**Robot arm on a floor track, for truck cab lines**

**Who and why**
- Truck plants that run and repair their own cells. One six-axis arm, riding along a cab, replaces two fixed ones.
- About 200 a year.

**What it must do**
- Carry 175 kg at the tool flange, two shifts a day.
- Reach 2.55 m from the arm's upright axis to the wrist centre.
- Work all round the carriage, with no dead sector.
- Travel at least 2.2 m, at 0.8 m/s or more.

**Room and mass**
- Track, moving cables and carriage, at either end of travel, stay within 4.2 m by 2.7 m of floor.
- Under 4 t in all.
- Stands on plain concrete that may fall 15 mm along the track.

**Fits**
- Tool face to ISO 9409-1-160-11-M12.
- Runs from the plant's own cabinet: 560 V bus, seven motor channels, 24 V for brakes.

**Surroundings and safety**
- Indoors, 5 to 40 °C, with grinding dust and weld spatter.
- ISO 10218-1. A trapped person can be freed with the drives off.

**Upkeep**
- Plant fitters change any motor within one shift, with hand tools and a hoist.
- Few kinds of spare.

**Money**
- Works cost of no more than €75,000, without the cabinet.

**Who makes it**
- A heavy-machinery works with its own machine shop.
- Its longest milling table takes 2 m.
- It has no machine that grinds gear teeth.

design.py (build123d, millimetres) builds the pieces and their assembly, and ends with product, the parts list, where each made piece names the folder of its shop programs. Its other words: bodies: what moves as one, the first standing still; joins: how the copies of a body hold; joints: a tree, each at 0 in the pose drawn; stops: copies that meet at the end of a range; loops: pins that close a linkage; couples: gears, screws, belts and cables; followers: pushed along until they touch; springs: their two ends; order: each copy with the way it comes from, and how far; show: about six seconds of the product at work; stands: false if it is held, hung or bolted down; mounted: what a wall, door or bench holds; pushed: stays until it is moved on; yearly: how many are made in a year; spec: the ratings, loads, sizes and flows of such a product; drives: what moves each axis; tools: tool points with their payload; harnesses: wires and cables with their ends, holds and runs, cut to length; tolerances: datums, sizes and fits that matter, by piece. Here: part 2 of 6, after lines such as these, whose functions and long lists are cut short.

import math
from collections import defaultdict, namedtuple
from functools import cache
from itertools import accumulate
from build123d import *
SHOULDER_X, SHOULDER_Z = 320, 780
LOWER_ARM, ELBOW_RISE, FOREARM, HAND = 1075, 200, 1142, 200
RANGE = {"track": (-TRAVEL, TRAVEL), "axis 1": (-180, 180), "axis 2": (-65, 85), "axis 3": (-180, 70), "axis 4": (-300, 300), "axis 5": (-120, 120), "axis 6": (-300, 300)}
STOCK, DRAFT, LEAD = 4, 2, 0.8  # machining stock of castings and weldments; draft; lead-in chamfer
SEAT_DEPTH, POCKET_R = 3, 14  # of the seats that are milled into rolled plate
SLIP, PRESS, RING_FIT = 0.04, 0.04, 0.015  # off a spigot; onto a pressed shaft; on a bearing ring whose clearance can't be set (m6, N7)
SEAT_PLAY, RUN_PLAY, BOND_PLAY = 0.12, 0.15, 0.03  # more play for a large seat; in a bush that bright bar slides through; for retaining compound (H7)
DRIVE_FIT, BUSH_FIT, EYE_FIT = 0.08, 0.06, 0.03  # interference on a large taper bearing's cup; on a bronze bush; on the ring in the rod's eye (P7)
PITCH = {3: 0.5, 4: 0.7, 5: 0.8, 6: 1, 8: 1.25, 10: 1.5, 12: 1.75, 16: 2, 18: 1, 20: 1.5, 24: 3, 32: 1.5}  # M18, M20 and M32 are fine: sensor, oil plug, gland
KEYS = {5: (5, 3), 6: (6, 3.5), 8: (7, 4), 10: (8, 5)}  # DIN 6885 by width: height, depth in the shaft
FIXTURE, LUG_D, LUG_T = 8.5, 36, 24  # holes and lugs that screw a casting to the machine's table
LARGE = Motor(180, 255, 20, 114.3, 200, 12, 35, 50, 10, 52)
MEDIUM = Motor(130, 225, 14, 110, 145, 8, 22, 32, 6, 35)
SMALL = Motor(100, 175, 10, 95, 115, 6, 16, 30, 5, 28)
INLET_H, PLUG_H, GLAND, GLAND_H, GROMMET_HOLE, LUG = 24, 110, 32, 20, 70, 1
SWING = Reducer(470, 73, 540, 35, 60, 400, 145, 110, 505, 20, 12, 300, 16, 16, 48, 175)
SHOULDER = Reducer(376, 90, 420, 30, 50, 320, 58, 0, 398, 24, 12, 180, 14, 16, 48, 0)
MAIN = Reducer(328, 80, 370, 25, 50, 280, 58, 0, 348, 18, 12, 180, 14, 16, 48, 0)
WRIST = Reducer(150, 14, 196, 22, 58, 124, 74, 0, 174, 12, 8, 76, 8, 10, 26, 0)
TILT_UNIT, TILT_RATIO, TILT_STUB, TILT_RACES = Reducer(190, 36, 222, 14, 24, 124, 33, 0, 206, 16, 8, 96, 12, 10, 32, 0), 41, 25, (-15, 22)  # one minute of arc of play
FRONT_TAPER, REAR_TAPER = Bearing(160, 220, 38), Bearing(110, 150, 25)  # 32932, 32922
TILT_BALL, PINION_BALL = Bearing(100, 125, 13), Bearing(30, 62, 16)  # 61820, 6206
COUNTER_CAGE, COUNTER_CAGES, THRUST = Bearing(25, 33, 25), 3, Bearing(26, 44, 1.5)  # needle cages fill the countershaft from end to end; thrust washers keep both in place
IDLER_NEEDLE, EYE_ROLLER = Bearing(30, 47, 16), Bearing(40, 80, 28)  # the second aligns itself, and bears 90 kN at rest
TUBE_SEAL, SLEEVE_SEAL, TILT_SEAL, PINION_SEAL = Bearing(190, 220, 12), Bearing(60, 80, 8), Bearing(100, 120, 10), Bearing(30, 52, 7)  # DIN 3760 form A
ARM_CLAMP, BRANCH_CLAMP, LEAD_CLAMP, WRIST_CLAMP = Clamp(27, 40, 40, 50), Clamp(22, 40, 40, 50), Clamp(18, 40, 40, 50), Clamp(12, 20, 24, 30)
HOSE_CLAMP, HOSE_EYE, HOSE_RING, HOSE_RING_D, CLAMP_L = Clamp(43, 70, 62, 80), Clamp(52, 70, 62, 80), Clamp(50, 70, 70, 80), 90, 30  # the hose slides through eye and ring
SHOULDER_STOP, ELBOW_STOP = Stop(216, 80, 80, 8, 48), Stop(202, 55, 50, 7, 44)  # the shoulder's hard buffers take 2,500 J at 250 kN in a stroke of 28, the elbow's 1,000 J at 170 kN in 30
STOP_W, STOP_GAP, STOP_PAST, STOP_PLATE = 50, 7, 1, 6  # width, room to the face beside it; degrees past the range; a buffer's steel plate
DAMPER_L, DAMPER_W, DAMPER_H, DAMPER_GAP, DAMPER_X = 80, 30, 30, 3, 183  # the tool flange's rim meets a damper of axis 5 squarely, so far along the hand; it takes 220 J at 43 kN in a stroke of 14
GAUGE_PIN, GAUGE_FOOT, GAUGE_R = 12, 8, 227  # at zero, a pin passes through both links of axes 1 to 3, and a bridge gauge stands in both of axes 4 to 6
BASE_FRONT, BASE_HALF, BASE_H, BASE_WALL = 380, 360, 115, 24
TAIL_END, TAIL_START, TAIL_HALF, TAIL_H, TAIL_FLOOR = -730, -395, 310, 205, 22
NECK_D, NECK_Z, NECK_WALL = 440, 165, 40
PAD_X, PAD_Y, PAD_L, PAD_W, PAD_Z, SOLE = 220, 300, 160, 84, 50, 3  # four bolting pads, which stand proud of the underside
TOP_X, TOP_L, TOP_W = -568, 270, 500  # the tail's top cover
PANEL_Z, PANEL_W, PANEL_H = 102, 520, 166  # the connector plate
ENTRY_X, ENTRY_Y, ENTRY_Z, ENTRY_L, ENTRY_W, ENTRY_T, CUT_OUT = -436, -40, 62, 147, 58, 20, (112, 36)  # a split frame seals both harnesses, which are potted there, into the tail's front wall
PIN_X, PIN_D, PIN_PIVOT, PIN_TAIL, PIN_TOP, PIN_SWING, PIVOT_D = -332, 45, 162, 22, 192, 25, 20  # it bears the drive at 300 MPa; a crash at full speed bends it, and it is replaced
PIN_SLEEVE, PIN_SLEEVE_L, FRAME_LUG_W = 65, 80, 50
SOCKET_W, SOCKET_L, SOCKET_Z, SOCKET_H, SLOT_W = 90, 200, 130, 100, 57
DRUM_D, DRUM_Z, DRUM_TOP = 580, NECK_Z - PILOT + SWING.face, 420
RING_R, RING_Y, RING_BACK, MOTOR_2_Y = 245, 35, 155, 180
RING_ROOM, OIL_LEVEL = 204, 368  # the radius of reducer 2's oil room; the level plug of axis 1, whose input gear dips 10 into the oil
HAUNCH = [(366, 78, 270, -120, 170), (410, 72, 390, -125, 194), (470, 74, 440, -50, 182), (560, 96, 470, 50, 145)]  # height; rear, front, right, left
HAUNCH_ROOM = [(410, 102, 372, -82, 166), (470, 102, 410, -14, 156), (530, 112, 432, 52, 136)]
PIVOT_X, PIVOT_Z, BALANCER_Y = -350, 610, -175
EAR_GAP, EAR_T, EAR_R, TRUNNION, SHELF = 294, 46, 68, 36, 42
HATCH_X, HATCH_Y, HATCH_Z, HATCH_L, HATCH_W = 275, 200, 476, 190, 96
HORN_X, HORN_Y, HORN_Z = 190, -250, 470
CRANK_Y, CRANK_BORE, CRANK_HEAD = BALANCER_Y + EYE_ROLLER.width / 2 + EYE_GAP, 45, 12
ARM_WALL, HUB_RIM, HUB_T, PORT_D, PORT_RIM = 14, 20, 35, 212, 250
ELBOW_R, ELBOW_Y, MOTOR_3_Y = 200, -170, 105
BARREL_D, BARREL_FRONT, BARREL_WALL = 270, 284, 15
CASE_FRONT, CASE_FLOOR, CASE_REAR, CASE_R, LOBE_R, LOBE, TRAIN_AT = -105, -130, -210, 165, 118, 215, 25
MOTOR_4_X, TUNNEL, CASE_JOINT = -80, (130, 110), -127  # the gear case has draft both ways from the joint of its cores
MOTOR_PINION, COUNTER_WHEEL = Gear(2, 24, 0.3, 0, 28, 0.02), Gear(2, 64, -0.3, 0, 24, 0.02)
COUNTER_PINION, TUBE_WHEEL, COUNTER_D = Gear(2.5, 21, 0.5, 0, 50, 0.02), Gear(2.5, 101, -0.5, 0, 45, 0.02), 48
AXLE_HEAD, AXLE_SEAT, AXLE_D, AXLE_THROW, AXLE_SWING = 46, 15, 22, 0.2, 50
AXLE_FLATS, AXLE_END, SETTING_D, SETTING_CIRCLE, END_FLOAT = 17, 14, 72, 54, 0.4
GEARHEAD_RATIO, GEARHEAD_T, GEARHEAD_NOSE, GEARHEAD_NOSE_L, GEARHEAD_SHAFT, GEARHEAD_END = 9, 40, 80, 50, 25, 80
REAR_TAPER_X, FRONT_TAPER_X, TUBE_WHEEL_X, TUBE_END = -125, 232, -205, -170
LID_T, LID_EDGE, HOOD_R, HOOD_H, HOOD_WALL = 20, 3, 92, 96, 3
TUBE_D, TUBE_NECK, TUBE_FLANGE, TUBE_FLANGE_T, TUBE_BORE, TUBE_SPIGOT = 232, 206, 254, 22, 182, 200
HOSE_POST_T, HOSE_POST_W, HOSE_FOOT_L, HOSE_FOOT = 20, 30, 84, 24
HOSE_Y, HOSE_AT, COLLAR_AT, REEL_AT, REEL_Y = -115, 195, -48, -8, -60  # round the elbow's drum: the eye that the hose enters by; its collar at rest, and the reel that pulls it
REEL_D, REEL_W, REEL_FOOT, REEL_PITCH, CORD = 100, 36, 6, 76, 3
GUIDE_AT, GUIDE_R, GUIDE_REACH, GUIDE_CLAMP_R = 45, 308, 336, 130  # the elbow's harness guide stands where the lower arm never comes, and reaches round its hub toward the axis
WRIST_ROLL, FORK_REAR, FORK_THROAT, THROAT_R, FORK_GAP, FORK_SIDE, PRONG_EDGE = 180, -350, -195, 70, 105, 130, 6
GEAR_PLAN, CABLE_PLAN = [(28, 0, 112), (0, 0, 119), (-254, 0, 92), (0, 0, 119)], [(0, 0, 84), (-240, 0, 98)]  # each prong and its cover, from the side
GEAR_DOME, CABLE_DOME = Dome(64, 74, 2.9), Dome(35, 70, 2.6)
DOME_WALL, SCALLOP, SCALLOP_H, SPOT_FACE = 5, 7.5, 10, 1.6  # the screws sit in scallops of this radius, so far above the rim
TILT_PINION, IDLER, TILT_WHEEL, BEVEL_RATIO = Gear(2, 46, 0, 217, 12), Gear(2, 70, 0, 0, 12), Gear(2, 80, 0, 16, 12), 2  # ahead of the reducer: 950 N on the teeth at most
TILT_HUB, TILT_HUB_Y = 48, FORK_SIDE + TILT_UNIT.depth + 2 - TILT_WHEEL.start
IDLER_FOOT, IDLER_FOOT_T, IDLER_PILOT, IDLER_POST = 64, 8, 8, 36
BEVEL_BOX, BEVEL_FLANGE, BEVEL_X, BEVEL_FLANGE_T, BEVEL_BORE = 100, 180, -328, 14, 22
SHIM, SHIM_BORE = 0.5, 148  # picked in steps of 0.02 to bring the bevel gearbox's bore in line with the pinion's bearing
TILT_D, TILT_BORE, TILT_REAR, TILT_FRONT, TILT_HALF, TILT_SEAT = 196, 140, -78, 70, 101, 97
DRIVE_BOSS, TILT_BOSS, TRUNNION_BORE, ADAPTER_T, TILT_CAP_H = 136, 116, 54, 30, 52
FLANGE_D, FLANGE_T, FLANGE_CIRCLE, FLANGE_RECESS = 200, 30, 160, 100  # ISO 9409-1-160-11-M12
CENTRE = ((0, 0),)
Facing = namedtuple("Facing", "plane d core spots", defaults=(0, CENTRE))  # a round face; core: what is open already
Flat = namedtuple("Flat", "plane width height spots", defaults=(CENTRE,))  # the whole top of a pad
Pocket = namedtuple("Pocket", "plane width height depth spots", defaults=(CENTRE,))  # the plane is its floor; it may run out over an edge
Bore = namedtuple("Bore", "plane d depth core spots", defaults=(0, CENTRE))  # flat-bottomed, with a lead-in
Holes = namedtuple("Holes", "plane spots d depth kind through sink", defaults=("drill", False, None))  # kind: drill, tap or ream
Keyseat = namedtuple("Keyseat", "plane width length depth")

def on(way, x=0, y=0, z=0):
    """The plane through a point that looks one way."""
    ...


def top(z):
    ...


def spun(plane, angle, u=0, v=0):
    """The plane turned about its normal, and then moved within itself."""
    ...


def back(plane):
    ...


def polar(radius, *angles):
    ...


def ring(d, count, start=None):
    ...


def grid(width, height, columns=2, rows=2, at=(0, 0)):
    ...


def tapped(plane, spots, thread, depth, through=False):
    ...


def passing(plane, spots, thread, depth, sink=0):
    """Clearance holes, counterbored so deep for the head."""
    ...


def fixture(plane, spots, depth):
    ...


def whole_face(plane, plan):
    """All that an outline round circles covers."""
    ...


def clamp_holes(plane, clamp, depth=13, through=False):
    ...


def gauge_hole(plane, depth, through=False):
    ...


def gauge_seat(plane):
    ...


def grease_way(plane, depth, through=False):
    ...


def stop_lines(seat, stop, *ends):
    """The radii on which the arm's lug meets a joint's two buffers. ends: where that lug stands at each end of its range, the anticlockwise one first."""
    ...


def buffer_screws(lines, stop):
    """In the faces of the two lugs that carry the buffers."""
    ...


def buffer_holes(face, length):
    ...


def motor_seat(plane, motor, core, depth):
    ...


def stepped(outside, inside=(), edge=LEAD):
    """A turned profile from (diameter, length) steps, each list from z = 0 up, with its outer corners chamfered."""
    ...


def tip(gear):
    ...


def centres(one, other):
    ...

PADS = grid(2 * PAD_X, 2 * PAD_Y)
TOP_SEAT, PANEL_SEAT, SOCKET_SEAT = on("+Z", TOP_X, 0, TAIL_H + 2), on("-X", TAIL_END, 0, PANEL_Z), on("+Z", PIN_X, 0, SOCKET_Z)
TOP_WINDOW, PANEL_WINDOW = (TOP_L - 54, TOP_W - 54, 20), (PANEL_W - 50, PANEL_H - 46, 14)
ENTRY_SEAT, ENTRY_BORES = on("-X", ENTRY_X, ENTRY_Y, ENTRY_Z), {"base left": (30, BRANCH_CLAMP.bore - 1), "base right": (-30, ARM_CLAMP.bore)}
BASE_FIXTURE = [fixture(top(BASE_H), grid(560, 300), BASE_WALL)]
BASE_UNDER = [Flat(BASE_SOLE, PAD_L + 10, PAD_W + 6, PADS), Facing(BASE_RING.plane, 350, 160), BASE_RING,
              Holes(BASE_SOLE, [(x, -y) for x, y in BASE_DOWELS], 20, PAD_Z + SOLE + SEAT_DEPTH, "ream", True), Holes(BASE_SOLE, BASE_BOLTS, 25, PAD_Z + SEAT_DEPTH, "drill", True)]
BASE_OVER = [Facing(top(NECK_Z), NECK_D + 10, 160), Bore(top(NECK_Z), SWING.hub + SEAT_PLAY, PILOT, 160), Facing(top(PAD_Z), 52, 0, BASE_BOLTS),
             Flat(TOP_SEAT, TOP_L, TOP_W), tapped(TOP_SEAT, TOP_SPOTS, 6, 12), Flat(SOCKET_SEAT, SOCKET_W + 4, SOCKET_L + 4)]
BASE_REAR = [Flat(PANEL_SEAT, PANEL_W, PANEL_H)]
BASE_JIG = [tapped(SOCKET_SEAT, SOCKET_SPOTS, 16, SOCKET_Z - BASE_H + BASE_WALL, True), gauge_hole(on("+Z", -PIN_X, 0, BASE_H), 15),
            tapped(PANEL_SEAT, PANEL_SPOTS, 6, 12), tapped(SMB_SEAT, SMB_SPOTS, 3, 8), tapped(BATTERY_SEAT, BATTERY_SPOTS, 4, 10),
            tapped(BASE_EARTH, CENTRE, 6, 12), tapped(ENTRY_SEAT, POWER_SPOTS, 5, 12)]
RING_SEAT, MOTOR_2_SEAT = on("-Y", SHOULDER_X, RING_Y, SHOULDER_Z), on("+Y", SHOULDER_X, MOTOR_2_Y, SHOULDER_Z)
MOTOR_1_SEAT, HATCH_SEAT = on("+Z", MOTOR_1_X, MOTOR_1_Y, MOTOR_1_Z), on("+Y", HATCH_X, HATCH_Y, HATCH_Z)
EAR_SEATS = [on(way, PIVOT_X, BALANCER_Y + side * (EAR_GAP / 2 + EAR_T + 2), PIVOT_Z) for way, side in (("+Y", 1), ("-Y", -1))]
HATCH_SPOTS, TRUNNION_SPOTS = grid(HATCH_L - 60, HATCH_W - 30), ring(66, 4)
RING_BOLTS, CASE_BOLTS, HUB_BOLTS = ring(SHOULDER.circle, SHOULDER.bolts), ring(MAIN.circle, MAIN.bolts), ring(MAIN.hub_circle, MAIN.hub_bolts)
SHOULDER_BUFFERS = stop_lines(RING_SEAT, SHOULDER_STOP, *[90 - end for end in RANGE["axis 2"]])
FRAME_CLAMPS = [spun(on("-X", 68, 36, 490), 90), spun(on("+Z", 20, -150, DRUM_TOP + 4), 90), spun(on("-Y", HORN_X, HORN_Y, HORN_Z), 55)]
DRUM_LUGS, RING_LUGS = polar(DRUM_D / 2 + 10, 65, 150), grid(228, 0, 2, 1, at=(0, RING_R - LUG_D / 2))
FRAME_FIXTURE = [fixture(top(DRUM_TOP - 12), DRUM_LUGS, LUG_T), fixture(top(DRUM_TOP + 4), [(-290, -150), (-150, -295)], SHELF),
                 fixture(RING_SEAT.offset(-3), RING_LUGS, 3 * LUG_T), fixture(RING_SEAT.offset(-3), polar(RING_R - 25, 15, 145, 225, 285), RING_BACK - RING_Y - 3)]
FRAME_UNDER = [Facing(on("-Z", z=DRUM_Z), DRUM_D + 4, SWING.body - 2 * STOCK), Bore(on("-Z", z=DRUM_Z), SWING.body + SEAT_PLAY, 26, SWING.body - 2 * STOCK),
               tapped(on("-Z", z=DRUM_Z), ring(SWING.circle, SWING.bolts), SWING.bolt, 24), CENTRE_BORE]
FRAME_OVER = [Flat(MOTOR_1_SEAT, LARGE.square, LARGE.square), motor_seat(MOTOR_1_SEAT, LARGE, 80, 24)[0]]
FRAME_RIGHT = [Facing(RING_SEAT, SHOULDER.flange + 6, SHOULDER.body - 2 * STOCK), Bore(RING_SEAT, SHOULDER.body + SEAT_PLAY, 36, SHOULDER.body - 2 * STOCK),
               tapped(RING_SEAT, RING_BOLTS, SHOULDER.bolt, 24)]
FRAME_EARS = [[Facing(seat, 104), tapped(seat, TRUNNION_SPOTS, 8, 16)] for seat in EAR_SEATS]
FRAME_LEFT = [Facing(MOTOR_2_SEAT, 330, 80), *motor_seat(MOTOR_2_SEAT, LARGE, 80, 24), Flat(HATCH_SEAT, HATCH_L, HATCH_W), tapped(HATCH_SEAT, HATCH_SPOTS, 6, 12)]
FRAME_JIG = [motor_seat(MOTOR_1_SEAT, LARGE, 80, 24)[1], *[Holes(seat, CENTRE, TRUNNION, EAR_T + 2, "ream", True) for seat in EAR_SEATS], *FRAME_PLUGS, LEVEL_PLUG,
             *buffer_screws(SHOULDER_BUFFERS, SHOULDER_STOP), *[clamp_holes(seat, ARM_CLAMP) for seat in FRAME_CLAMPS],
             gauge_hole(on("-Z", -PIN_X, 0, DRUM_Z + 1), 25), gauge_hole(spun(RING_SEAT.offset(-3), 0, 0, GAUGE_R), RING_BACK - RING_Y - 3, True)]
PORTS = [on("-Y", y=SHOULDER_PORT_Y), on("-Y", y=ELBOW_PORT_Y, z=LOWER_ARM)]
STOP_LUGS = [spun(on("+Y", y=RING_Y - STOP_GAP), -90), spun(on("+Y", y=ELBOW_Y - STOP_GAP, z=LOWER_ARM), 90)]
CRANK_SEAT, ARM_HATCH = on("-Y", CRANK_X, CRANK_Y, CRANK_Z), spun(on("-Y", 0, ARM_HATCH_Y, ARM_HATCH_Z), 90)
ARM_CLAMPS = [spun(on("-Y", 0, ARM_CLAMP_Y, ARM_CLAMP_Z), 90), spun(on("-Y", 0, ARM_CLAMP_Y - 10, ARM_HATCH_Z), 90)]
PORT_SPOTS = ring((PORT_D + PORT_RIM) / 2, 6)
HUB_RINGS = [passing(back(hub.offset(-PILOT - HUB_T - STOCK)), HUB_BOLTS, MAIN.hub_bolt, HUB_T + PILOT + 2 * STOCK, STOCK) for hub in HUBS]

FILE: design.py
ARM_RIGHT = [*[cut for port in PORTS for cut in (Facing(port, PORT_RIM + 4, PORT_D), tapped(port, PORT_SPOTS, 6, 12))],
             *HUB_RINGS,
             Facing(CRANK_SEAT, 82), Bore(CRANK_SEAT, EYE_ROLLER.bore, CRANK_BORE), tapped(CRANK_SEAT.offset(-CRANK_BORE), CENTRE, 12, 22),
             Flat(ARM_HATCH, HATCH_L, HATCH_W), tapped(ARM_HATCH, HATCH_SPOTS, 6, 12)]
ARM_JIG = [clamp_holes(seat, ARM_CLAMP) for seat in ARM_CLAMPS] + [gauge_hole(spun(lug, 0, GAUGE_R), 15) for lug in STOP_LUGS]

# ---- Machining of the arm housing and the drive of axis 4
BARREL = on("+X", z=ELBOW_RISE)
TRAIN = spun(BARREL, TRAIN_AT)
COUNTER_U = centres(COUNTER_PINION, TUBE_WHEEL)
MOTOR_4_U = COUNTER_U + centres(MOTOR_PINION, COUNTER_WHEEL)
CASE_PLAN, HOOD_PLAN = [(0, 0, CASE_R), (LOBE, 0, LOBE_R)], [(0, 0, HOOD_R), (TUNNEL[0], -TUNNEL[1], 30)]
ELBOW_SEAT, MOTOR_3_SEAT, MOTOR_4_SEAT = on("-Y", y=ELBOW_Y), on("+Y", y=MOTOR_3_Y), spun(TRAIN.offset(MOTOR_4_X), 0, MOTOR_4_U)
LID_SEAT = back(TRAIN.offset(CASE_REAR))
LID_SPOTS = polar(CASE_R - 11, 70, 114, 158, 202, 246, 290) + [(LOBE + u, v) for u, v in polar(LOBE_R - 12, -90, -30, 30, 90)]
LID_DOWELS, HOOD_SPOTS, LID_PLUGS = [(11 - CASE_R, 0), (LOBE + LOBE_R - 12, 0)], polar(HOOD_R + 10, 50, 140, 230), [(LOBE + 20, -60), (70, 105)]
HOUSING_CLAMPS = [spun(on("+Z", 150, -35, ELBOW_RISE + BARREL_D / 2 + 4), 90), spun(on("+Y", 225, BARREL_D / 2 + 4, ELBOW_RISE), 90)]
RING_POST_SEAT = on("+Z", -158, -42, ELBOW_RISE + CASE_R + 3)
HOSE_SEAT, COLLAR_SEAT, REEL_SEAT = (Plane(Rot(0, 90 - angle, 0) * Pos(0, y, ELBOW_R + 4)) for angle, y in ((HOSE_AT, HOSE_Y), (COLLAR_AT, HOSE_Y), (REEL_AT, REEL_Y)))
HOSE_START_SEAT, REEL_SPOTS = spun(on("+Z", 234, -40, ELBOW_RISE + BARREL_D / 2 + 3), 90), grid(REEL_PITCH, 0, 2, 1, at=(0, 27))
GUIDE_SEAT = spun(on("-Y", y=-BARREL_D / 2 - 4), GUIDE_AT, GUIDE_R, -(HOSE_POST_T + ARM_CLAMP.height) / 2)
GUIDE_CLAMP_SEAT = on("-Z", GUIDE_CLAMP_R - GUIDE_R, GUIDE_REACH)
HOSE_POST_SPOTS = grid(26, 0, 2, 1, at=(-18, 0))
POST_FOOT_HOLES = passing(on("+Y", 0, HOSE_FOOT, HOSE_POST_T / 2), HOSE_POST_SPOTS, 8, HOSE_FOOT)
GUIDE_CUTS = [POST_FOOT_HOLES, clamp_holes(GUIDE_CLAMP_SEAT, ARM_CLAMP, HOSE_POST_T, True)]
ELBOW_BUFFERS, GAUGE_EAR = stop_lines(ELBOW_SEAT, ELBOW_STOP, *[end - 90 for end in RANGE["axis 3"][::-1]]), spun(ELBOW_SEAT.offset(-3), -90, GAUGE_R)
LUGS, ELBOW_PLUGS = polar(ELBOW_R + 14, 212, 260, 330), tapped(MOTOR_3_SEAT.offset(-2), polar(122, 5, 90), 20, 38, True)
CASE_LUGS = polar(CASE_R + 10, 122) + [(LOBE + u, v) for u, v in polar(LOBE_R + 10, 38.5 - TRAIN_AT, -38.5 - TRAIN_AT)]  # the casting stands on the last two and the lobe
HOUSING_FIXTURE = [fixture(on("-Y", y=-16), LUGS, 32), fixture(TRAIN.offset(CASE_FRONT - 10), CASE_LUGS, LUG_T)]
HOUSING_RIGHT = [Facing(ELBOW_SEAT, 2 * ELBOW_R - 6, MAIN.body - 2 * STOCK), Bore(ELBOW_SEAT, MAIN.body + SEAT_PLAY, 36, MAIN.body - 2 * STOCK),
                 tapped(ELBOW_SEAT, CASE_BOLTS, MAIN.bolt, 24)]
HOUSING_LEFT = [Flat(MOTOR_3_SEAT, LARGE.square, LARGE.square), *motor_seat(MOTOR_3_SEAT, LARGE, 80, 24)]
HOUSING_FRONT = [Facing(BARREL.offset(BARREL_FRONT), BARREL_D + 10, 190), Bore(BARREL.offset(BARREL_FRONT), FRONT_TAPER.outside - DRIVE_FIT, BARREL_FRONT - FRONT_TAPER_X, 200),
                 Flat(MOTOR_4_SEAT, MEDIUM.square, MEDIUM.square), motor_seat(MOTOR_4_SEAT, MEDIUM, GEARHEAD_NOSE + 14, 18)[0]]
HOUSING_REAR = [Flat(spun(LID_SEAT, 0, (LOBE + LOBE_R - CASE_R) / 2), LOBE + LOBE_R + CASE_R, 2 * CASE_R),
                Bore(back(TRAIN.offset(CASE_FLOOR)), REAR_TAPER.outside - DRIVE_FIT, REAR_TAPER_X + REAR_TAPER.width - CASE_FLOOR, 138),
                Bore(back(TRAIN.offset(CASE_FLOOR)), AXLE_HEAD, AXLE_SEAT, 0, [(COUNTER_U, -AXLE_THROW)]),
                tapped(LID_SEAT, LID_SPOTS, 8, 18), Holes(LID_SEAT, LID_DOWELS, 8, 14, "ream")]
HOUSING_JIG = [motor_seat(MOTOR_4_SEAT, MEDIUM, GEARHEAD_NOSE + 14, 18)[1], Holes(LID_SEAT, [(TUNNEL[0], -TUNNEL[1])], GLAND - 2, CASE_FRONT - CASE_REAR, "drill", True), ELBOW_PLUGS,
               clamp_holes(HOUSING_CLAMPS[0], ARM_CLAMP), clamp_holes(HOUSING_CLAMPS[1], WRIST_CLAMP), clamp_holes(HOSE_SEAT, HOSE_EYE), clamp_holes(HOSE_START_SEAT, HOSE_CLAMP),
               tapped(REEL_SEAT, REEL_SPOTS, 6, 12), *[tapped(seat, HOSE_POST_SPOTS, 8, 14) for seat in (RING_POST_SEAT, GUIDE_SEAT)], *buffer_screws(ELBOW_BUFFERS, ELBOW_STOP), gauge_hole(GAUGE_EAR, LUG_T, True),
               gauge_seat(on("+Z", BARREL_FRONT - 34, 0, ELBOW_RISE + BARREL_D / 2))]
LID_INSIDE = [Bore(on("-Z"), SLEEVE_SEAL.outside, SLEEVE_SEAL.width + 1, SLEEVE_SEAL.bore + 4), Bore(on("-Z"), AXLE_D, LID_T + 0.5, 0, [(COUNTER_U, AXLE_THROW)]),
              Holes(on("-Z"), LID_DOWELS, 8, 11, "ream")]
SETTING_SEAT, SETTING_SPOTS = on("+Z", COUNTER_U, -AXLE_THROW, LID_T), ring(SETTING_CIRCLE, 2)
LID_SETTING = [Bore(SETTING_SEAT, AXLE_D + 4.8, 4.4, AXLE_D), tapped(SETTING_SEAT, SETTING_SPOTS, 6, 12)]
LID_OUTSIDE = [passing(top(LID_T), LID_SPOTS, 8, LID_T, 9), tapped(top(LID_T), HOOD_SPOTS, 6, 12), tapped(top(LID_T), LID_PLUGS, 20, LID_T, True),
               tapped(top(LID_T), [(TUNNEL[0], -TUNNEL[1])], GLAND, LID_T, True)]
WHEEL_SPOTS, WHEEL_DOWEL, FORK_SPOTS, FORK_DOWEL = ring(84, 8), [(42, 0)], ring(228, 12), [(114, 0)]
TUBE_FRONT = FOREARM + FORK_REAR
TUBE_JOURNALS = [(REAR_TAPER.bore, 75), (124, FRONT_TAPER_X - TUBE_END - 79), (FRONT_TAPER.bore, FRONT_TAPER.width + 4), (TUBE_SEAL.bore, BARREL_FRONT + 2 - FRONT_TAPER_X - FRONT_TAPER.width)]
TUBE_SKIN = [(TUBE_D / 2 + 8, BARREL_FRONT + 2), (TUBE_D / 2 + 8, BARREL_FRONT + 24, 8), (TUBE_D / 2, BARREL_FRONT + 36, 20), (TUBE_NECK / 2, TUBE_FRONT - 130, 400), (TUBE_NECK / 2, TUBE_FRONT - TUBE_FLANGE_T)]
TUBE_ROOM = [(TUBE_BORE / 2, TUBE_FRONT - 130), (100, BARREL_FRONT + 50, 20), (62, BARREL_FRONT + 14, 20), (60, FRONT_TAPER_X + 10, 20), (46, FRONT_TAPER_X - 20, 20), (46, -70, 20), (26, -110, 20)]
TUBE_HATCH, TUBE_CLAMP = spun(on("-X", -TUBE_D / 2, 0, 478), 90), spun(on("-X", 45, 0, 422), 90)  # a hand hole at the wrist's plugs and the harness's clamp
TUBE_CUTS = [tapped(TUBE_HATCH, HATCH_SPOTS, 6, 12), tapped(on("-Z", z=TUBE_END), WHEEL_SPOTS, 12, 24), Holes(on("-Z", z=TUBE_END), WHEEL_DOWEL, 8, 14, "ream"),
             passing(top(TUBE_FRONT), FORK_SPOTS, 10, TUBE_FLANGE_T), Holes(top(TUBE_FRONT), FORK_DOWEL, 8, 14, "ream"),
             gauge_seat(on("-Y", 0, -TUBE_SKIN[0][0], BARREL_FRONT + 12)), clamp_holes(TUBE_CLAMP, LEAD_CLAMP)]
TUBE_WHEEL_SHAPE = stepped([(tip(TUBE_WHEEL), TUBE_WHEEL.width)], [(SLEEVE_SEAL.bore - 2, TUBE_END - TUBE_WHEEL_X), (REAR_TAPER.bore + SLIP, TUBE_WHEEL.width - TUBE_END + TUBE_WHEEL_X)])
TUBE_WHEEL_CUTS = [passing(on("-Z"), WHEEL_SPOTS, 12, TUBE_END - TUBE_WHEEL_X, 15), Holes(on("-Z"), WHEEL_DOWEL, 8.1, TUBE_END - TUBE_WHEEL_X, "ream", True),
                   fixture(on("-Z"), ring(190, 4), TUBE_WHEEL.width)]
SPACER_L = REAR_TAPER_X - TUBE_WHEEL_X - TUBE_WHEEL.width
SPACER_SHAPE = stepped([(124, SPACER_L)], [(REAR_TAPER.bore + 0.1, SPACER_L)])
SLEEVE_L = TUBE_WHEEL_X - CASE_REAR + LID_T + 4
SLEEVE_SHAPE = stepped([(SLEEVE_SEAL.bore, SLEEVE_L), (SLEEVE_SEAL.bore - 2 + PRESS, 24)], [(48, SLEEVE_L + 24)])
COUNTER_L = COUNTER_CAGES * COUNTER_CAGE.width
AXLE_RACE, AXLE_L = COUNTER_L + 2 * THRUST.width + END_FLOAT, CASE_FLOOR + AXLE_SEAT - CASE_REAR + LID_T + AXLE_END
AXLE_RACE_D = COUNTER_CAGE.bore - SLIP  # a cage has no play of its own
AXLE_HEAD_L = CASE_FLOOR + AXLE_SEAT - CASE_REAR - AXLE_RACE
AXLE_CUTS = [Pocket(top(AXLE_L - AXLE_END - 0.5), 30, 60, AXLE_END + 0.5, grid(AXLE_FLATS + 30, 0, 2, 1))]
COUNTERSHAFT_SHAPE = stepped([(tip(COUNTER_PINION), COUNTER_PINION.width), (COUNTER_D + PRESS, COUNTER_L - COUNTER_PINION.width)], [(COUNTER_CAGE.outside, COUNTER_L)])  # the wheel's fit grips 500 N m, and takes 0.025 of the front cage's play
COUNTER_KEY = Keyseat(spun(on("+X", COUNTER_D / 2, 0, COUNTER_PINION.width + 13), 90), 8, 18, 4)
COUNTER_WHEEL_SHAPE = stepped([(tip(COUNTER_WHEEL), COUNTER_WHEEL.width)], [(COUNTER_D, COUNTER_WHEEL.width)])
MOTOR_PINION_SHAPE = stepped([(tip(MOTOR_PINION), MOTOR_PINION.width)], [(GEARHEAD_SHAFT + BOND_PLAY, MOTOR_PINION.width)], 0.5)  # keyed, and held by retaining compound

# ---- Machining of the wrist
IDLER_X = -centres(IDLER, TILT_WHEEL)
PINION_X = IDLER_X - centres(TILT_PINION, IDLER)
GEAR_FACE, CABLE_FACE, IDLER_SEAT = on("+Y", y=FORK_SIDE), on("-Y", y=-FORK_SIDE), on("+Y", IDLER_X, FORK_SIDE + TILT_UNIT.depth)
GEAR_SCALLOPS, CABLE_SCALLOPS = ([(u, side * v, side * angle) for u, v, angle in half for side in (1, -1)] for half in (  # each screw of a cover, and the way that its scallop opens
    ((112, 60, 35), (-82, 101, 95), (-210, 87, 95), (-320, 50, 143)), ((53, 53, 45), (-110, 81, 87), (-290, 73, 125))))
GEAR_SPOTS, CABLE_SPOTS = ([scallop[:2] for scallop in scallops] for scallops in (GEAR_SCALLOPS, CABLE_SCALLOPS))
FORK_SUNK, FORK_HOLDS = 12, [(u, side * v) for u, v in ((-290, 45), (FORK_THROAT - 7.5, 65)) for side in (1, -1)]  # recesses for the screws that hold the fork on the table
PINION_CORE, IDLER_SPOTS, COVER_PLUGS = 42, ring(50, 3), grid(0, 108, 1, at=(-81, 0))
BEVEL_SPOTS, WRIST_CLAMP_SEAT = polar(82, 72, 108, 252, 288), on("-Y", -222, -FORK_SIDE)
WRIST_POST_SEAT, THROAT = spun(on("-Z", -100, -117, -96), 180), on("+X", FORK_THROAT)
DAMPER_SEAT = Rot(0, -RANGE["axis 5"][1] - STOP_PAST, 0) * spun(on("-Z", DAMPER_X, 0, FLANGE_D / 2 + DAMPER_H), 90).location
DAMPER_HOLES = [buffer_holes(Plane(Rot(roll, 0, 0) * DAMPER_SEAT), DAMPER_L) for roll in (0, 180)]
FORK_FIXTURE = [*(fixture(face.offset(-FORK_SUNK), FORK_HOLDS, FORK_SIDE - FORK_SUNK) for face in (GEAR_FACE, CABLE_FACE)), fixture(THROAT, grid(66, 100), 16)]
TILT_CASE_BOLTS = ring(TILT_UNIT.circle, TILT_UNIT.bolts)
TILT_CARRIER_BOLTS = passing(top(TILT_UNIT.depth), ring(TILT_UNIT.hub_circle, TILT_UNIT.hub_bolts), TILT_UNIT.hub_bolt, TILT_UNIT.depth + TILT_UNIT.face, 14)  # class 12.9: they grip 4,000 N m
FORK_LEG = Pocket(on("-Y", CABLE_PLAN[0][2] + 34, 1 - FORK_GAP), 70, 120, FORK_SIDE - FORK_GAP + 1)  # a flat is left where the short prong had a leg to stand on
FORK_CABLES = [whole_face(CABLE_FACE, CABLE_PLAN), FORK_LEG, tapped(CABLE_FACE, CABLE_SPOTS, 6, 12), clamp_holes(WRIST_CLAMP_SEAT, WRIST_CLAMP),
               Bore(CABLE_FACE, TILT_BALL.outside + BOND_PLAY, TILT_BALL.width + 1, 110),  # the reducer's own pair locates the hand; this ring slides to its place, and retaining compound holds it there
               Bore(CABLE_FACE.offset(-TILT_BALL.width - 1), TILT_SEAL.outside, 12, 110)]
FORK_GEARS = [whole_face(GEAR_FACE, GEAR_PLAN), tapped(GEAR_FACE, GEAR_SPOTS + [(IDLER_X + u, v) for u, v in IDLER_SPOTS], 6, 14),
              Bore(GEAR_FACE, TILT_UNIT.body + SEAT_PLAY, FORK_SIDE - FORK_GAP + 1, TILT_UNIT.body - 2 * STOCK), Bore(on("+Y", IDLER_X, FORK_SIDE), IDLER_NEEDLE.bore, IDLER_PILOT + 1),
              Bore(on("+Y", PINION_X, FORK_SIDE), PINION_BALL.outside, PINION_BALL.width + 1, PINION_CORE),
              Bore(on("+Y", PINION_X, FORK_SIDE - PINION_BALL.width - 1), PINION_SEAL.outside, PINION_SEAL.width + 1, PINION_CORE)]
FORK_BACK = [Facing(on("-X", FORK_REAR), 280, 140), Bore(on("-X", FORK_REAR), TUBE_SPIGOT, 6, 140), Bore(on("-X", FORK_REAR + 6), BEVEL_FLANGE + SEAT_PLAY, BEVEL_X + SHIM - FORK_REAR - 6, 140),
             tapped(on("-X", FORK_REAR), FORK_SPOTS, 10, 21), Holes(on("-X", FORK_REAR), FORK_DOWEL, 8, 11, "ream"), tapped(on("-X", BEVEL_X + SHIM), BEVEL_SPOTS, 6, 14)]
FORK_JIG = [tapped(WRIST_POST_SEAT, HOSE_POST_SPOTS, 8, 14), *DAMPER_HOLES,
            tapped(GEAR_FACE, TILT_CASE_BOLTS, TILT_UNIT.bolt, 18), gauge_seat(on("-Z", 0, 120, -GEAR_PLAN[1][2]))]
HOLLOW_SPOTS, WRIST_BOLTS, CAP_SPOTS = ring(78, 6), ring(WRIST.circle, WRIST.bolts), ring(160, 4, 0)
TILT_SHAPE = [(TILT_BORE / 2, TILT_REAR), (89, TILT_REAR), (89, -62), (TILT_D / 2, -44, 30), (TILT_D / 2, TILT_FRONT), (TILT_BORE / 2, TILT_FRONT)]
TILT_REGISTER = Bore(on("+X", TILT_FRONT), TILT_BORE + 8, 5)
TILT_SIDES = [[Facing(on("+Y", y=TILT_HALF), DRIVE_BOSS + 6), Bore(on("+Y", y=TILT_HALF), TILT_UNIT.hub, TILT_HALF - TILT_SEAT), tapped(on("+Y", y=TILT_SEAT), TILT_CARRIER_BOLTS.spots, TILT_UNIT.hub_bolt, 18)],
              [Facing(on("-Y", y=-TILT_HALF), TILT_BOSS + 6, TRUNNION_BORE), Bore(on("-Y", y=-TILT_HALF), TILT_BALL.bore + SLIP, TILT_HALF - TILT_SEAT, TRUNNION_BORE), tapped(on("-Y", y=-TILT_SEAT), HOLLOW_SPOTS, 8, 16)]]
TILT_JIG = [tapped(on("+X", TILT_FRONT), WRIST_BOLTS, WRIST.bolt, 16), tapped(on("-X", TILT_REAR), CAP_SPOTS, 4, 10), gauge_seat(on("-Z", 30, 0, -TILT_D / 2))]
TILT_WHEEL_L, HOLLOW_L = TILT_WHEEL.start + TILT_WHEEL.width, FORK_SIDE - TILT_SEAT + 8
TILT_WHEEL_SHAPE = stepped([(TILT_HUB, TILT_WHEEL.start), (tip(TILT_WHEEL), TILT_WHEEL.width)], [(TILT_STUB + BOND_PLAY, TILT_WHEEL_L)])  # keyed; retaining compound, not a press, spares the reducer's bearings
TILT_WHEEL_CUTS = [Holes(top(TILT_WHEEL_L), ring(TILT_UNIT.hub_circle, 6), 22, TILT_WHEEL.width, "drill", True)]  # the carrier's screws pass through them
HOLLOW_SHAPE = stepped([(TILT_BALL.bore + RING_FIT, HOLLOW_L - 8), (108, 8)], [(TRUNNION_BORE, HOLLOW_L)])
HOLLOW_CUTS = [passing(top(HOLLOW_L), HOLLOW_SPOTS, 8, HOLLOW_L, 9)]
PINION_SHAFT_Y = 1 - BEVEL_BOX / 2
PINION_SHAFT_SHAPE = stepped([(BEVEL_BORE - SLIP, BEVEL_BOX - 1), (27, 50), (PINION_BALL.bore + RING_FIT, FORK_SIDE - BEVEL_BOX / 2 - 50), (38, TILT_PINION.start + PINION_SHAFT_Y - FORK_SIDE), (tip(TILT_PINION), TILT_PINION.width)])
PINION_KEY, PINION_END = Keyseat(spun(on("+X", BEVEL_BORE / 2, 0, 60), 90), 6, 50, KEYS[6][1]), tapped(on("-Z"), CENTRE, 8, 18)
IDLER_SHAPE = stepped([(tip(IDLER), IDLER.width)], [(IDLER_NEEDLE.outside - RING_FIT, IDLER.width)])
IDLER_PIN_SHAPE = stepped([(IDLER_NEEDLE.bore - SLIP, IDLER_PILOT), (IDLER_FOOT, IDLER_FOOT_T), (IDLER_POST, TILT_UNIT.depth - IDLER_FOOT_T), (IDLER_NEEDLE.bore + RING_FIT, IDLER_NEEDLE.width)])
IDLER_PIN_CUTS = [passing(top(IDLER_PILOT + IDLER_FOOT_T), IDLER_SPOTS, 6, IDLER_FOOT_T)]
SIDE_COVER_CUTS, GEAR_COVER_CUTS = ([passing(top(SCALLOP_H + SPOT_FACE), spots, 6, SCALLOP_H + SPOT_FACE, SPOT_FACE)] for spots in (CABLE_SPOTS, GEAR_SPOTS))
PLUG_SEAT = top(GEAR_DOME.height - 4)  # grease for gears and reducer: in, out
GEAR_COVER_PLUGS = tapped(PLUG_SEAT, COVER_PLUGS, 8, 12, True)
GEAR_COVER_CUTS += [Holes(top(GEAR_DOME.height), COVER_PLUGS, 6.8, 16, "drill", True, (16, 4))]

ADAPTER_SHAPE = stepped([(TILT_BORE + 8 - SEAT_PLAY, 4), (TILT_D, ADAPTER_T)], [(SMALL.spigot, ADAPTER_T + 3 - WRIST.depth), (WRIST.body, WRIST.depth + 1)])
ADAPTER_PORTS = [on(way, 0, side * TILT_D / 2, 13) for way, side in (("+Y", 1), ("-Y", -1))]  # grease for reducer 6: in, out
ADAPTER_CUTS = [passing(top(ADAPTER_T + 4), WRIST_BOLTS, WRIST.bolt, ADAPTER_T), tapped(on("-Z"), ring(SMALL.circle, 4), SMALL.screw, 12),
                *[cut for port in ADAPTER_PORTS for cut in grease_way(port, (TILT_D - SMALL.spigot) / 2, True)]]
FLANGE_DOWEL = [(54, 0)]
FLANGE_SHAPE = stepped([(140, 8), (FLANGE_D, FLANGE_T - 8)], [(WRIST.hub, 4), (40, FLANGE_T - 12), (FLANGE_RECESS, 8)])
FLANGE_CUTS = [passing(top(FLANGE_T - 8), ring(WRIST.hub_circle, WRIST.hub_bolts), WRIST.hub_bolt, FLANGE_T - 12, 10),
               tapped(top(FLANGE_T), ring(FLANGE_CIRCLE, 12, -90)[1:], 12, FLANGE_T - 8, True), Holes(top(FLANGE_T), polar(FLANGE_CIRCLE / 2, -90), 12, 12, "ream"),
               Holes(on("-Z", z=4), FLANGE_DOWEL, 8, 14, "ream"), gauge_seat(on("-Y", 0, -FLANGE_D / 2, FLANGE_T - 11))]


# ---- Sketches and features

def hull(plane, circles, inset=0):
    """The outline drawn taut round circles (u, v, radius), which are given anticlockwise."""
    ways = [math.atan2(b[1] - a[1], b[0] - a[0]) - math.acos((a[2] - b[2]) / math.dist(a[:2], b[:2])) for a, b in zip(circles, circles[1:] + circles[:1])]
    rim = lambda c, a: (c[0] + (c[2] - inset) * math.cos(a), c[1] + (c[2] - inset) * math.sin(a))
    with BuildSketch(plane) as outline:
        with BuildLine():
            for k, circle in enumerate(circles):
                turn = (ways[k] - ways[k - 1]) % math.tau
                ThreePointArc(rim(circle, ways[k - 1]), rim(circle, ways[k - 1] + turn / 2), rim(circle, ways[k]))
                Line(rim(circle, ways[k]), rim(circles[(k + 1) % len(circles)], ways[k]))
        make_face()
    return outline.sketch


def polygon(plane, corners):
    """An outline through (u, v), or (u, v, radius) where the corner is rounded."""
    with BuildSketch(plane) as outline:
        with BuildLine():
            Polyline(*[c[:2] for c in corners], close=True)
        make_face()
        for u, v, radius in (c for c in corners if len(c) == 3):
            fillet(outline.vertices().sort_by_distance((u, v, 0))[0], radius)
    return outline.sketch


def oblong(plane, u0, u1, v0, v1, radius=0):
    with BuildSketch(plane) as outline:
        with Locations(((u0 + u1) / 2, (v0 + v1) / 2)):
            RectangleRounded(u1 - u0, v1 - v0, radius) if radius else Rectangle(u1 - u0, v1 - v0)
    return outline.sketch


def centred(plane, width, height, radius=0):
    return oblong(plane, -width / 2, width / 2, -height / 2, height / 2, radius)


def discs(plane, d, spots=CENTRE):
    with BuildSketch(plane) as outline:
        with Locations(*spots):
            Circle(d / 2)
    return outline.sketch


def hexagon(plane, across):
    with BuildSketch(plane) as outline:
        RegularPolygon(across / 2, 6, major_radius=False)
    return outline.sketch


def turn(plane, profile, mode=Mode.ADD):
    """Revolves a profile of (radius, height) about the plane's normal."""
    revolve(polygon(Plane(plane.origin, plane.x_dir, -plane.y_dir), profile), Axis(plane.origin, plane.z_dir), mode=mode)


def pierce(plane, d, depth, spots=CENTRE):
    extrude(discs(plane, d, spots), -depth, mode=Mode.SUBTRACT)


def mound(outline, height, edge, draft=DRAFT):
    """An outline raised with draft, its top edge rounded."""
    with BuildPart() as lump:
        extrude(outline, height, taper=draft)
        fillet(lump.faces().sort_by(Axis((0, 0, 0), outline.face().normal_at()))[-1].edges(), edge)
    return lump.part


def domed(plan, dome, wall=0):
    """A shell's outside, rising from an outline round circles; with a wall, the room under it. It has draft, and starts in the stock of the face."""
    lean, rows = math.tan(math.radians(DRAFT)), []
    for share in (-(STOCK + bool(wall)) / (dome.height - wall), 0.12, 0.32, 0.52, 0.7, 0.84, 0.93, 0.98, 1):
        z, drawn_in = share * (dome.height - wall), 1 - (1 - (0.998 * max(share, 0)) ** dome.fullness) ** (1 / dome.fullness)
        rows.append((z, z * lean + wall + (dome.inset - wall) * drawn_in))
    return Solid.make_loft([hull(top(z), plan, inset).wire() for z, inset in rows])


def hole_profile(holes):
    radius = holes.d / 2
    mouth = [(0, STOCK), (holes.sink[0] / 2, STOCK), (holes.sink[0] / 2, -holes.sink[1]), (radius, -holes.sink[1])] if holes.sink else [(0, STOCK), (radius, STOCK)]
    if holes.through:
        return mouth + [(radius, -holes.depth - 1), (0, -holes.depth - 1)]
    drill, depth = drilled(holes)
    below = [(radius, -holes.depth), (drill / 2, -holes.depth), (drill / 2, -depth)] if holes.kind == "tap" else [(radius, -depth)]
    return mouth + [*below, (0, -depth - 0.3 * drill)]


def drilled(holes):
    """The drill's size and the depth of its full diameter, before tap or reamer."""
    if holes.kind == "tap":
        return round(holes.d - PITCH[holes.d] + 0.001, 1), holes.depth + 2.5 * PITCH[holes.d]
    return (round(holes.d - 0.2, 1), holes.depth + 0.6) if holes.kind == "ream" else (holes.d, holes.depth)


def machine(*tables):
    """Cuts faces, bores, holes and keyseats."""
    swept = []
    for cut in (cut for table in tables for cut in table):
        shape = cutter(cut)
        swept += [cut.plane.location * Pos(*spot) * shape for spot in getattr(cut, "spots", CENTRE)]
    add(swept, mode=Mode.SUBTRACT)


def cutter(cut):
    with BuildPart() as tool:
        if isinstance(cut, Facing):
            extrude(discs(Plane.XY, cut.d), STOCK + 1)
        elif isinstance(cut, Flat):
            extrude(centred(Plane.XY, cut.width + 2, cut.height + 2), STOCK + 1)
        elif isinstance(cut, Pocket):
            extrude(centred(Plane.XY, cut.width, cut.height, POCKET_R), cut.depth + 1)
        elif isinstance(cut, Bore):
            mouth = [(cut.d / 2 + LEAD + 0.2, 0.2), (cut.d / 2, -LEAD)] if cut.depth > 2 else [(cut.d / 2, 0.2)]
            turn(Plane.XY, [(0, 0.2), *mouth, (cut.d / 2, -cut.depth), (0, -cut.depth)])
        elif isinstance(cut, Keyseat):
            with BuildSketch(top(-cut.depth)):
                SlotOverall(cut.length, cut.width)
            extrude(amount=cut.depth + 1)
        else:
            turn(Plane.XY, hole_profile(cut))
    return tool.part


def cut_teeth(gear):
    """Involute teeth of 20 degrees, the first on the x axis."""
    pressure, pitch = math.radians(20), gear.module * gear.teeth / 2
    base, root, crown = pitch * math.cos(pressure), pitch + gear.module * (gear.shift - 1.25), tip(gear) / 2 + 0.1
    involute = lambda angle: math.tan(angle) - angle
    tooth = (math.pi / 2 + 2 * gear.shift * math.tan(pressure) - gear.play) / gear.teeth + involute(pressure)
    flank = lambda r, side: polar(r, side * math.degrees(math.pi / gear.teeth - tooth + involute(math.acos(min(base / r, 1)))))[0]
    corner, reach = gear.module * (math.pi / 4 - 1.25 * math.tan(pressure) + gear.play / 2), (pitch - root) / math.tan(pressure)
    hobbed = lambda t, side: polar(math.hypot(root, t), side * math.degrees(math.atan2(t, root) + (corner * (0.7 + 0.3 * t / reach) - t) / pitch))[0]  # the fillet that the hob's corner leaves
    foot = math.hypot(root, reach)
    with BuildSketch(top(gear.start)) as gap:
        with BuildLine():
            for side in (1, -1):
                Spline(*[hobbed(reach * share, side) for share in (0, 0.25, 0.5, 0.75, 1)], *[flank(foot + (crown - foot) * share, side) for share in (0.15, 0.4, 0.7, 1)])
            Line(hobbed(0, 1), hobbed(0, -1))
            Polyline(flank(crown, 1), (crown + gear.module, 0), flank(crown, -1))
        make_face()
    space = extrude(gap.sketch, gear.width, mode=Mode.PRIVATE)
    with PolarLocations(0, gear.teeth, 180 / gear.teeth):
        add(space, mode=Mode.SUBTRACT)


def section(x, y0, y1, z0, z1, chords):
    """A full oval across X that leans in from the parting at z = 0. A core takes its chords, which leave more metal in the corners."""
    y, half, edges = (y0 + y1) / 2, (y1 - y0) / 2, []
    for high, side in ((z1, 1), (z1, -1), (z0, -1), (z0, 1)):
        corner = (x, y + side * (half - abs(high) * math.tan(math.radians(DRAFT))), high)
        quarter = Edge.make_bezier(*[(x, y + side * half, 0), corner, corner, (x, y, high)][::1 if side * high > 0 else -1])
        points = [Vector(quarter.geom_adaptor().Value(t)) for t in (0, 0.25, 0.5, 0.75, 1)]
        edges += map(Edge.make_line, points, points[1:]) if chords else [quarter]
    return Wire(edges)


def even(rows, count):
    """Rows at even steps, on curves that pass through the given ones and never overshoot them."""
    steps = [math.hypot(b[0] - a[0], max(abs(v - u) for u, v in zip(a[1:5], b[1:5]))) for a, b in zip(rows, rows[1:])]
    rates = [[(v - u) / h for u, v in zip(a, b)] for a, b, h in zip(rows, rows[1:], steps)]
    slopes = [rates[0], *([2 * p * q / (p + q) if p * q > 0 else 0 for p, q in zip(a, b)] for a, b in zip(rates, rates[1:])), rates[-1]]
    out = []
    for i in range(count):
        s, k = i * sum(steps) / (count - 1), 0
        while k < len(steps) - 1 and s > steps[k]:
            s, k = s - steps[k], k + 1
        t, h = s / steps[k], steps[k]
        out.append([(1 + 2 * t) * (1 - t) ** 2 * a + t * (1 - t) ** 2 * h * p + t * t * (3 - 2 * t) * b + t * t * (t - 1) * h * q for a, b, p, q in zip(rows[k], rows[k + 1], slopes[k], slopes[k + 1])])
    return out


def limb(rows, wall=0, layers=0):
    """A smooth link along Z with a barrel about Y at each end; with a wall, the room inside it. Its pattern is built up in thin layers."""
    near = lambda items: [(items[max(k - 1, 0)], item, items[min(k + 1, len(items) - 1)]) for k, item in enumerate(items)]
    rows = [(r[0], *(r[i] + wall * math.hypot(1, (b[i] - a[i]) / (b[0] - a[0])) * (1 if i % 2 else -1) for i in range(1, 5))) for a, r, b in near(rows)]
    shares = (0.12, 0.2, 0.3, 0.4, 0.5, 0.6, 0.7, 0.8, 0.87, 0.93, 0.97, 0.99, 1)
    barrel = lambda r, way: [(r[0] + way * (wall + r[4] * (1 - math.sqrt(1 - f * f))), r[1], r[2], r[3] * f, r[4] * f) for f in shares]
    rows = even([*barrel(rows[0], 1), *rows[1:-1], *barrel(rows[-1], -1)[::-1]], layers or 40)
    upright = Plane((0, 0, 0), (0, 0, 1), (-1, 0, 0))
    return Solid.make_loft([upright * section(*row, wall > 0) for row in rows], ruled=layers > 0)


# ---- Castings: each is its outer form less the room that its cores leave

BASE_PLAN = [(BASE_FRONT - 260, 0, 260), (PAD_X + 45, BASE_HALF - 70, 70), (-PAD_X - 60, BASE_HALF - 70, 70), (TAIL_START - 120, TAIL_HALF - 80, 60),
             (TAIL_START - 120, 80 - TAIL_HALF, 60), (-PAD_X - 60, 70 - BASE_HALF, 70), (PAD_X + 45, 70 - BASE_HALF, 70)]


@cache
def base_form():
    with BuildPart() as base:
        add(mound(hull(top(SOLE), BASE_PLAN), BASE_H - SOLE, 22, 4))
        for x, y in grid(2 * PAD_X, 2 * PAD_Y + 70):  # hollows over the bolting pads
            add(mound(centred(on("-Z", x, y, BASE_H + 5), 186, 180, 45), BASE_H + 2 - PAD_Z, 8, 10), mode=Mode.SUBTRACT)
        for x, y in PADS:
            extrude(centred(on("-Z", x, y, SOLE + 1), PAD_L, PAD_W, 30), SOLE + 1 + SEAT_DEPTH + STOCK, taper=10)
        add(mound(oblong(top(SOLE), TAIL_END - 80, TAIL_START, -TAIL_HALF, TAIL_HALF, 50), TAIL_H - SOLE, 18, 4))
        extrude(centred(PANEL_SEAT.offset(-2), 1000, 1000), 200, mode=Mode.SUBTRACT)
        extrude(centred(PANEL_SEAT.offset(-2), PANEL_W, PANEL_H, 10), 2 + STOCK, taper=DRAFT)
        extrude(centred(TOP_SEAT.offset(-10), TOP_L, TOP_W, 20), 10 + STOCK, taper=DRAFT)
        turn(Plane.XY, [(0, BASE_H - 10), (NECK_D / 2 + 42, BASE_H - 10), (NECK_D / 2 + 4, BASE_H + 14, 25), (NECK_D / 2, NECK_Z + STOCK), (0, NECK_Z + STOCK)])
        extrude(centred(SOCKET_SEAT.offset(-17), SOCKET_W + 6, SOCKET_L + 6, 14), 17 + STOCK, taper=5)
    return base.part


@cache
def base_room():
    ceiling = BASE_H - BASE_WALL
    with BuildPart() as room:
        add(mound(oblong(top(-30), TAIL_START - 10, BASE_FRONT - 66, -PAD_Y + 78, PAD_Y - 78, 60), ceiling + 30, 14))
        add(mound(oblong(top(TAIL_FLOOR), TAIL_END + 20, TAIL_START - 30, -TAIL_HALF + 32, TAIL_HALF - 32, 30), TAIL_H - TAIL_FLOOR - 20, 10))
        extrude(oblong(ENTRY_SEAT, -ENTRY_L / 2 - 6, ENTRY_L / 2 + 6, -ENTRY_W / 2 - 6, ENTRY_Z, 8), -20, mode=Mode.SUBTRACT)
        extrude(centred(ENTRY_SEAT, *CUT_OUT, 4), -50)
        add(mound(discs(top(ceiling - 1), 380), NECK_Z - NECK_WALL - STOCK - ceiling + 1, 10))
        for side in (1, -1):  # pockets between the bolting pads and behind them
            for x, length, y in ((0, 190, BASE_HALF - 95), (-372, 70, BASE_HALF - 130)):
                add(mound(centred(on("+Z", x, side * y, -30), length, 120, 25), ceiling + 28, 14))
        extrude(discs(top(ceiling), 160), NECK_Z - ceiling + 40)
        extrude(centred(TOP_SEAT.offset(-40), *TOP_WINDOW), 80)
        extrude(centred(PANEL_SEAT.offset(-40), *PANEL_WINDOW), 50)
    return room.part


def make_base():
    with BuildPart() as base:
        add(base_form())
        add(base_room(), mode=Mode.SUBTRACT)
        machine(BASE_FIXTURE, BASE_UNDER, BASE_OVER, BASE_REAR, BASE_JIG)
    return base.part


def buffer_lugs(lines, stop):
    """Each is a length of rib round the joint, on a root that runs down into the ring; behind the buffer it tapers as a buttress, and under it the root runs on as a toe."""
    inner, outer, crest = stop.radius, math.hypot(stop.radius + stop.depth, stop.pad), STOP_GAP + STOP_W
    rib = [(inner - 32, -4), (inner, -4), (inner, crest, 4), (outer, crest, 6), (outer, -20, 30), (inner - 32, -50 - stop.depth)]
    plan = [*polar(inner - 40, -8), *polar(inner - 12, -8), (outer + 6, stop.pad - 6), *polar(outer + 2, stop.tail - 19), (*polar(inner + 20, stop.tail)[0], 10), *polar(inner - 40, stop.tail)]
    lugs = []
    for line, side in zip(lines, (1, -1)):
        with BuildPart() as lug:
            turn(line, rib)
            extrude(polygon(line, [(u, side * v, *radius) for u, v, *radius in plan]), 150, both=True, mode=Mode.INTERSECT)
            way = [(side * v, z, *radius) for v, z, *radius in ((-100, -4), (stop.pad, -4, 10), (stop.pad, 100), (-100, 100))]
            extrude(polygon(Plane(line.location * Plane.YZ.location), way), 2 * outer, both=True, mode=Mode.SUBTRACT)
        lugs.append(lug.part)
    return lugs


@cache
def frame_form():
    right = BALANCER_Y - EAR_GAP / 2 - EAR_T
    with BuildPart() as frame:
        turn(Plane.XY, [(0, DRUM_Z - STOCK), (DRUM_D / 2, DRUM_Z - STOCK), (DRUM_D / 2, DRUM_TOP, 10), (0, DRUM_TOP)])
        add(mound(hull(on("+Y", y=RING_Y + 3), [(SHOULDER_X, -SHOULDER_Z, RING_R), (375, -480, 60), (132, -450, 55)]), RING_BACK - RING_Y - 3, 24))
        turn(on("+Y", SHOULDER_X, 0, SHOULDER_Z), [(0, RING_Y - STOCK), (SHOULDER.flange / 2 + 2, RING_Y - STOCK), (SHOULDER.flange / 2 + 3, RING_Y + 5), (194, RING_BACK - 5),
                                                   (186, MOTOR_2_Y - 7, 10), (162, MOTOR_2_Y - 5), (158, MOTOR_2_Y + STOCK), (0, MOTOR_2_Y + STOCK)])
        add(buffer_lugs(SHOULDER_BUFFERS, SHOULDER_STOP))
        extrude(discs(top(DRUM_TOP - 12), LUG_D, DRUM_LUGS), -LUG_T)
        extrude(discs(RING_SEAT.offset(-3), LUG_D, RING_LUGS), -3 * LUG_T, taper=1)
        loft([oblong(top(z), *sides, 45) for z, *sides in HAUNCH])
        add(mound(hull(top(DRUM_TOP + 4 - SHELF), [(-70, right + 71, 70), (30, -190, 36), (30, -110, 36), (-110, 5, 30), (-275, -5, 40), (-275, right + 41, 40)]), SHELF, 8))
        for y in (right, BALANCER_Y + EAR_GAP / 2):  # ears for the balancer's trunnions
            ear = extrude(hull(on("+Y", y=y), [(PIVOT_X, -PIVOT_Z, EAR_R), (-125, 16 - DRUM_TOP, 30), (-262, 16 - DRUM_TOP, 30)]), EAR_T, mode=Mode.PRIVATE)
            add(ear.fillet(8, [edge for face in ear.faces().filter_by(Axis.Y) for edge in face.edges()]))
        for seat in EAR_SEATS:
            extrude(discs(seat.offset(STOCK), 98), -12)
        extrude(centred(MOTOR_1_SEAT.offset(STOCK), LARGE.square, LARGE.square, 24), -40)
        extrude(centred(HATCH_SEAT.offset(STOCK), HATCH_L, HATCH_W, 36), -56)
        extrude(centred(FRAME_CLAMPS[0], 44, 64, 8), -40)
        loft([centred(FRAME_CLAMPS[2], 38, 62, 12), centred(spun(on("-Y", HORN_X - 10, -50, HORN_Z - 10), 55), 42, 66, 14)])  # a horn for the harness
        foot, head = FRAME_LUG_W / 2, FRAME_LUG_W / 2 + 40 * math.tan(math.radians(PIN_SWING))  # the lug that meets the stop pin lies flat on its sleeve
        extrude(polygon(on("+X", DRUM_D / 2 - 12, 0, DRUM_Z + 1), [(-foot, 0, 4), (foot, 0, 4), (head, 40, 4), (head, 56, 4), (-head, 56, 4), (-head, 40, 4)]), 40 - PIN_X - DRUM_D / 2)
    return frame.part


@cache
def frame_room():
    swing, main = SWING.body / 2, SHOULDER.body / 2
    with BuildPart() as room:
        turn(top(DRUM_Z), [(0, -30), (swing - STOCK, -30), (swing - STOCK, 20), (swing + 3, 25), (swing + 3, 37, 4), (swing + 29, 37, 8), (swing + 29, SWING.depth + 7, 8), (SWING.bore / 2 + 4, SWING.depth + 7),
                           (SWING.bore / 2 + 4, DRUM_TOP - DRUM_Z - 10), (SWING.bore / 2 + 12, DRUM_TOP - DRUM_Z + 10), (0, DRUM_TOP - DRUM_Z + 10)])
        extrude(discs(MOTOR_1_SEAT.offset(30), 80), -80)
        turn(back(RING_SEAT), [(0, -30), (main - STOCK, -30), (main - STOCK, 31), (main + 2, 35), (main + 2, 38), (RING_ROOM, 38, 8), (RING_ROOM, SHOULDER.depth + 4, 12),
                               (RING_ROOM - 40, SHOULDER.depth + 14, 10), (40, SHOULDER.depth + 18), (40, 180), (0, 180)])
        extrude(centred(HATCH_SEAT.offset(30), HATCH_L - 40, HATCH_W - 52, 20), -100)
        loft([oblong(top(z), *sides, 25) for z, *sides in HAUNCH_ROOM])
        extrude(polygon(on("-Y", y=RING_BACK - 24), [(108, 480), (380, 480), (476, 600, 4), (360, 544, 120), (280, 544, 120), (190, 582, 200), (108, 680, 8)]), 68)
    return room.part


def make_frame():
    with BuildPart() as frame:
        add(frame_form())
        add(frame_room(), mode=Mode.SUBTRACT)
        machine(FRAME_FIXTURE, FRAME_UNDER, FRAME_OVER, FRAME_RIGHT, FRAME_LEFT, *FRAME_EARS, FRAME_JIG)
    return frame.part
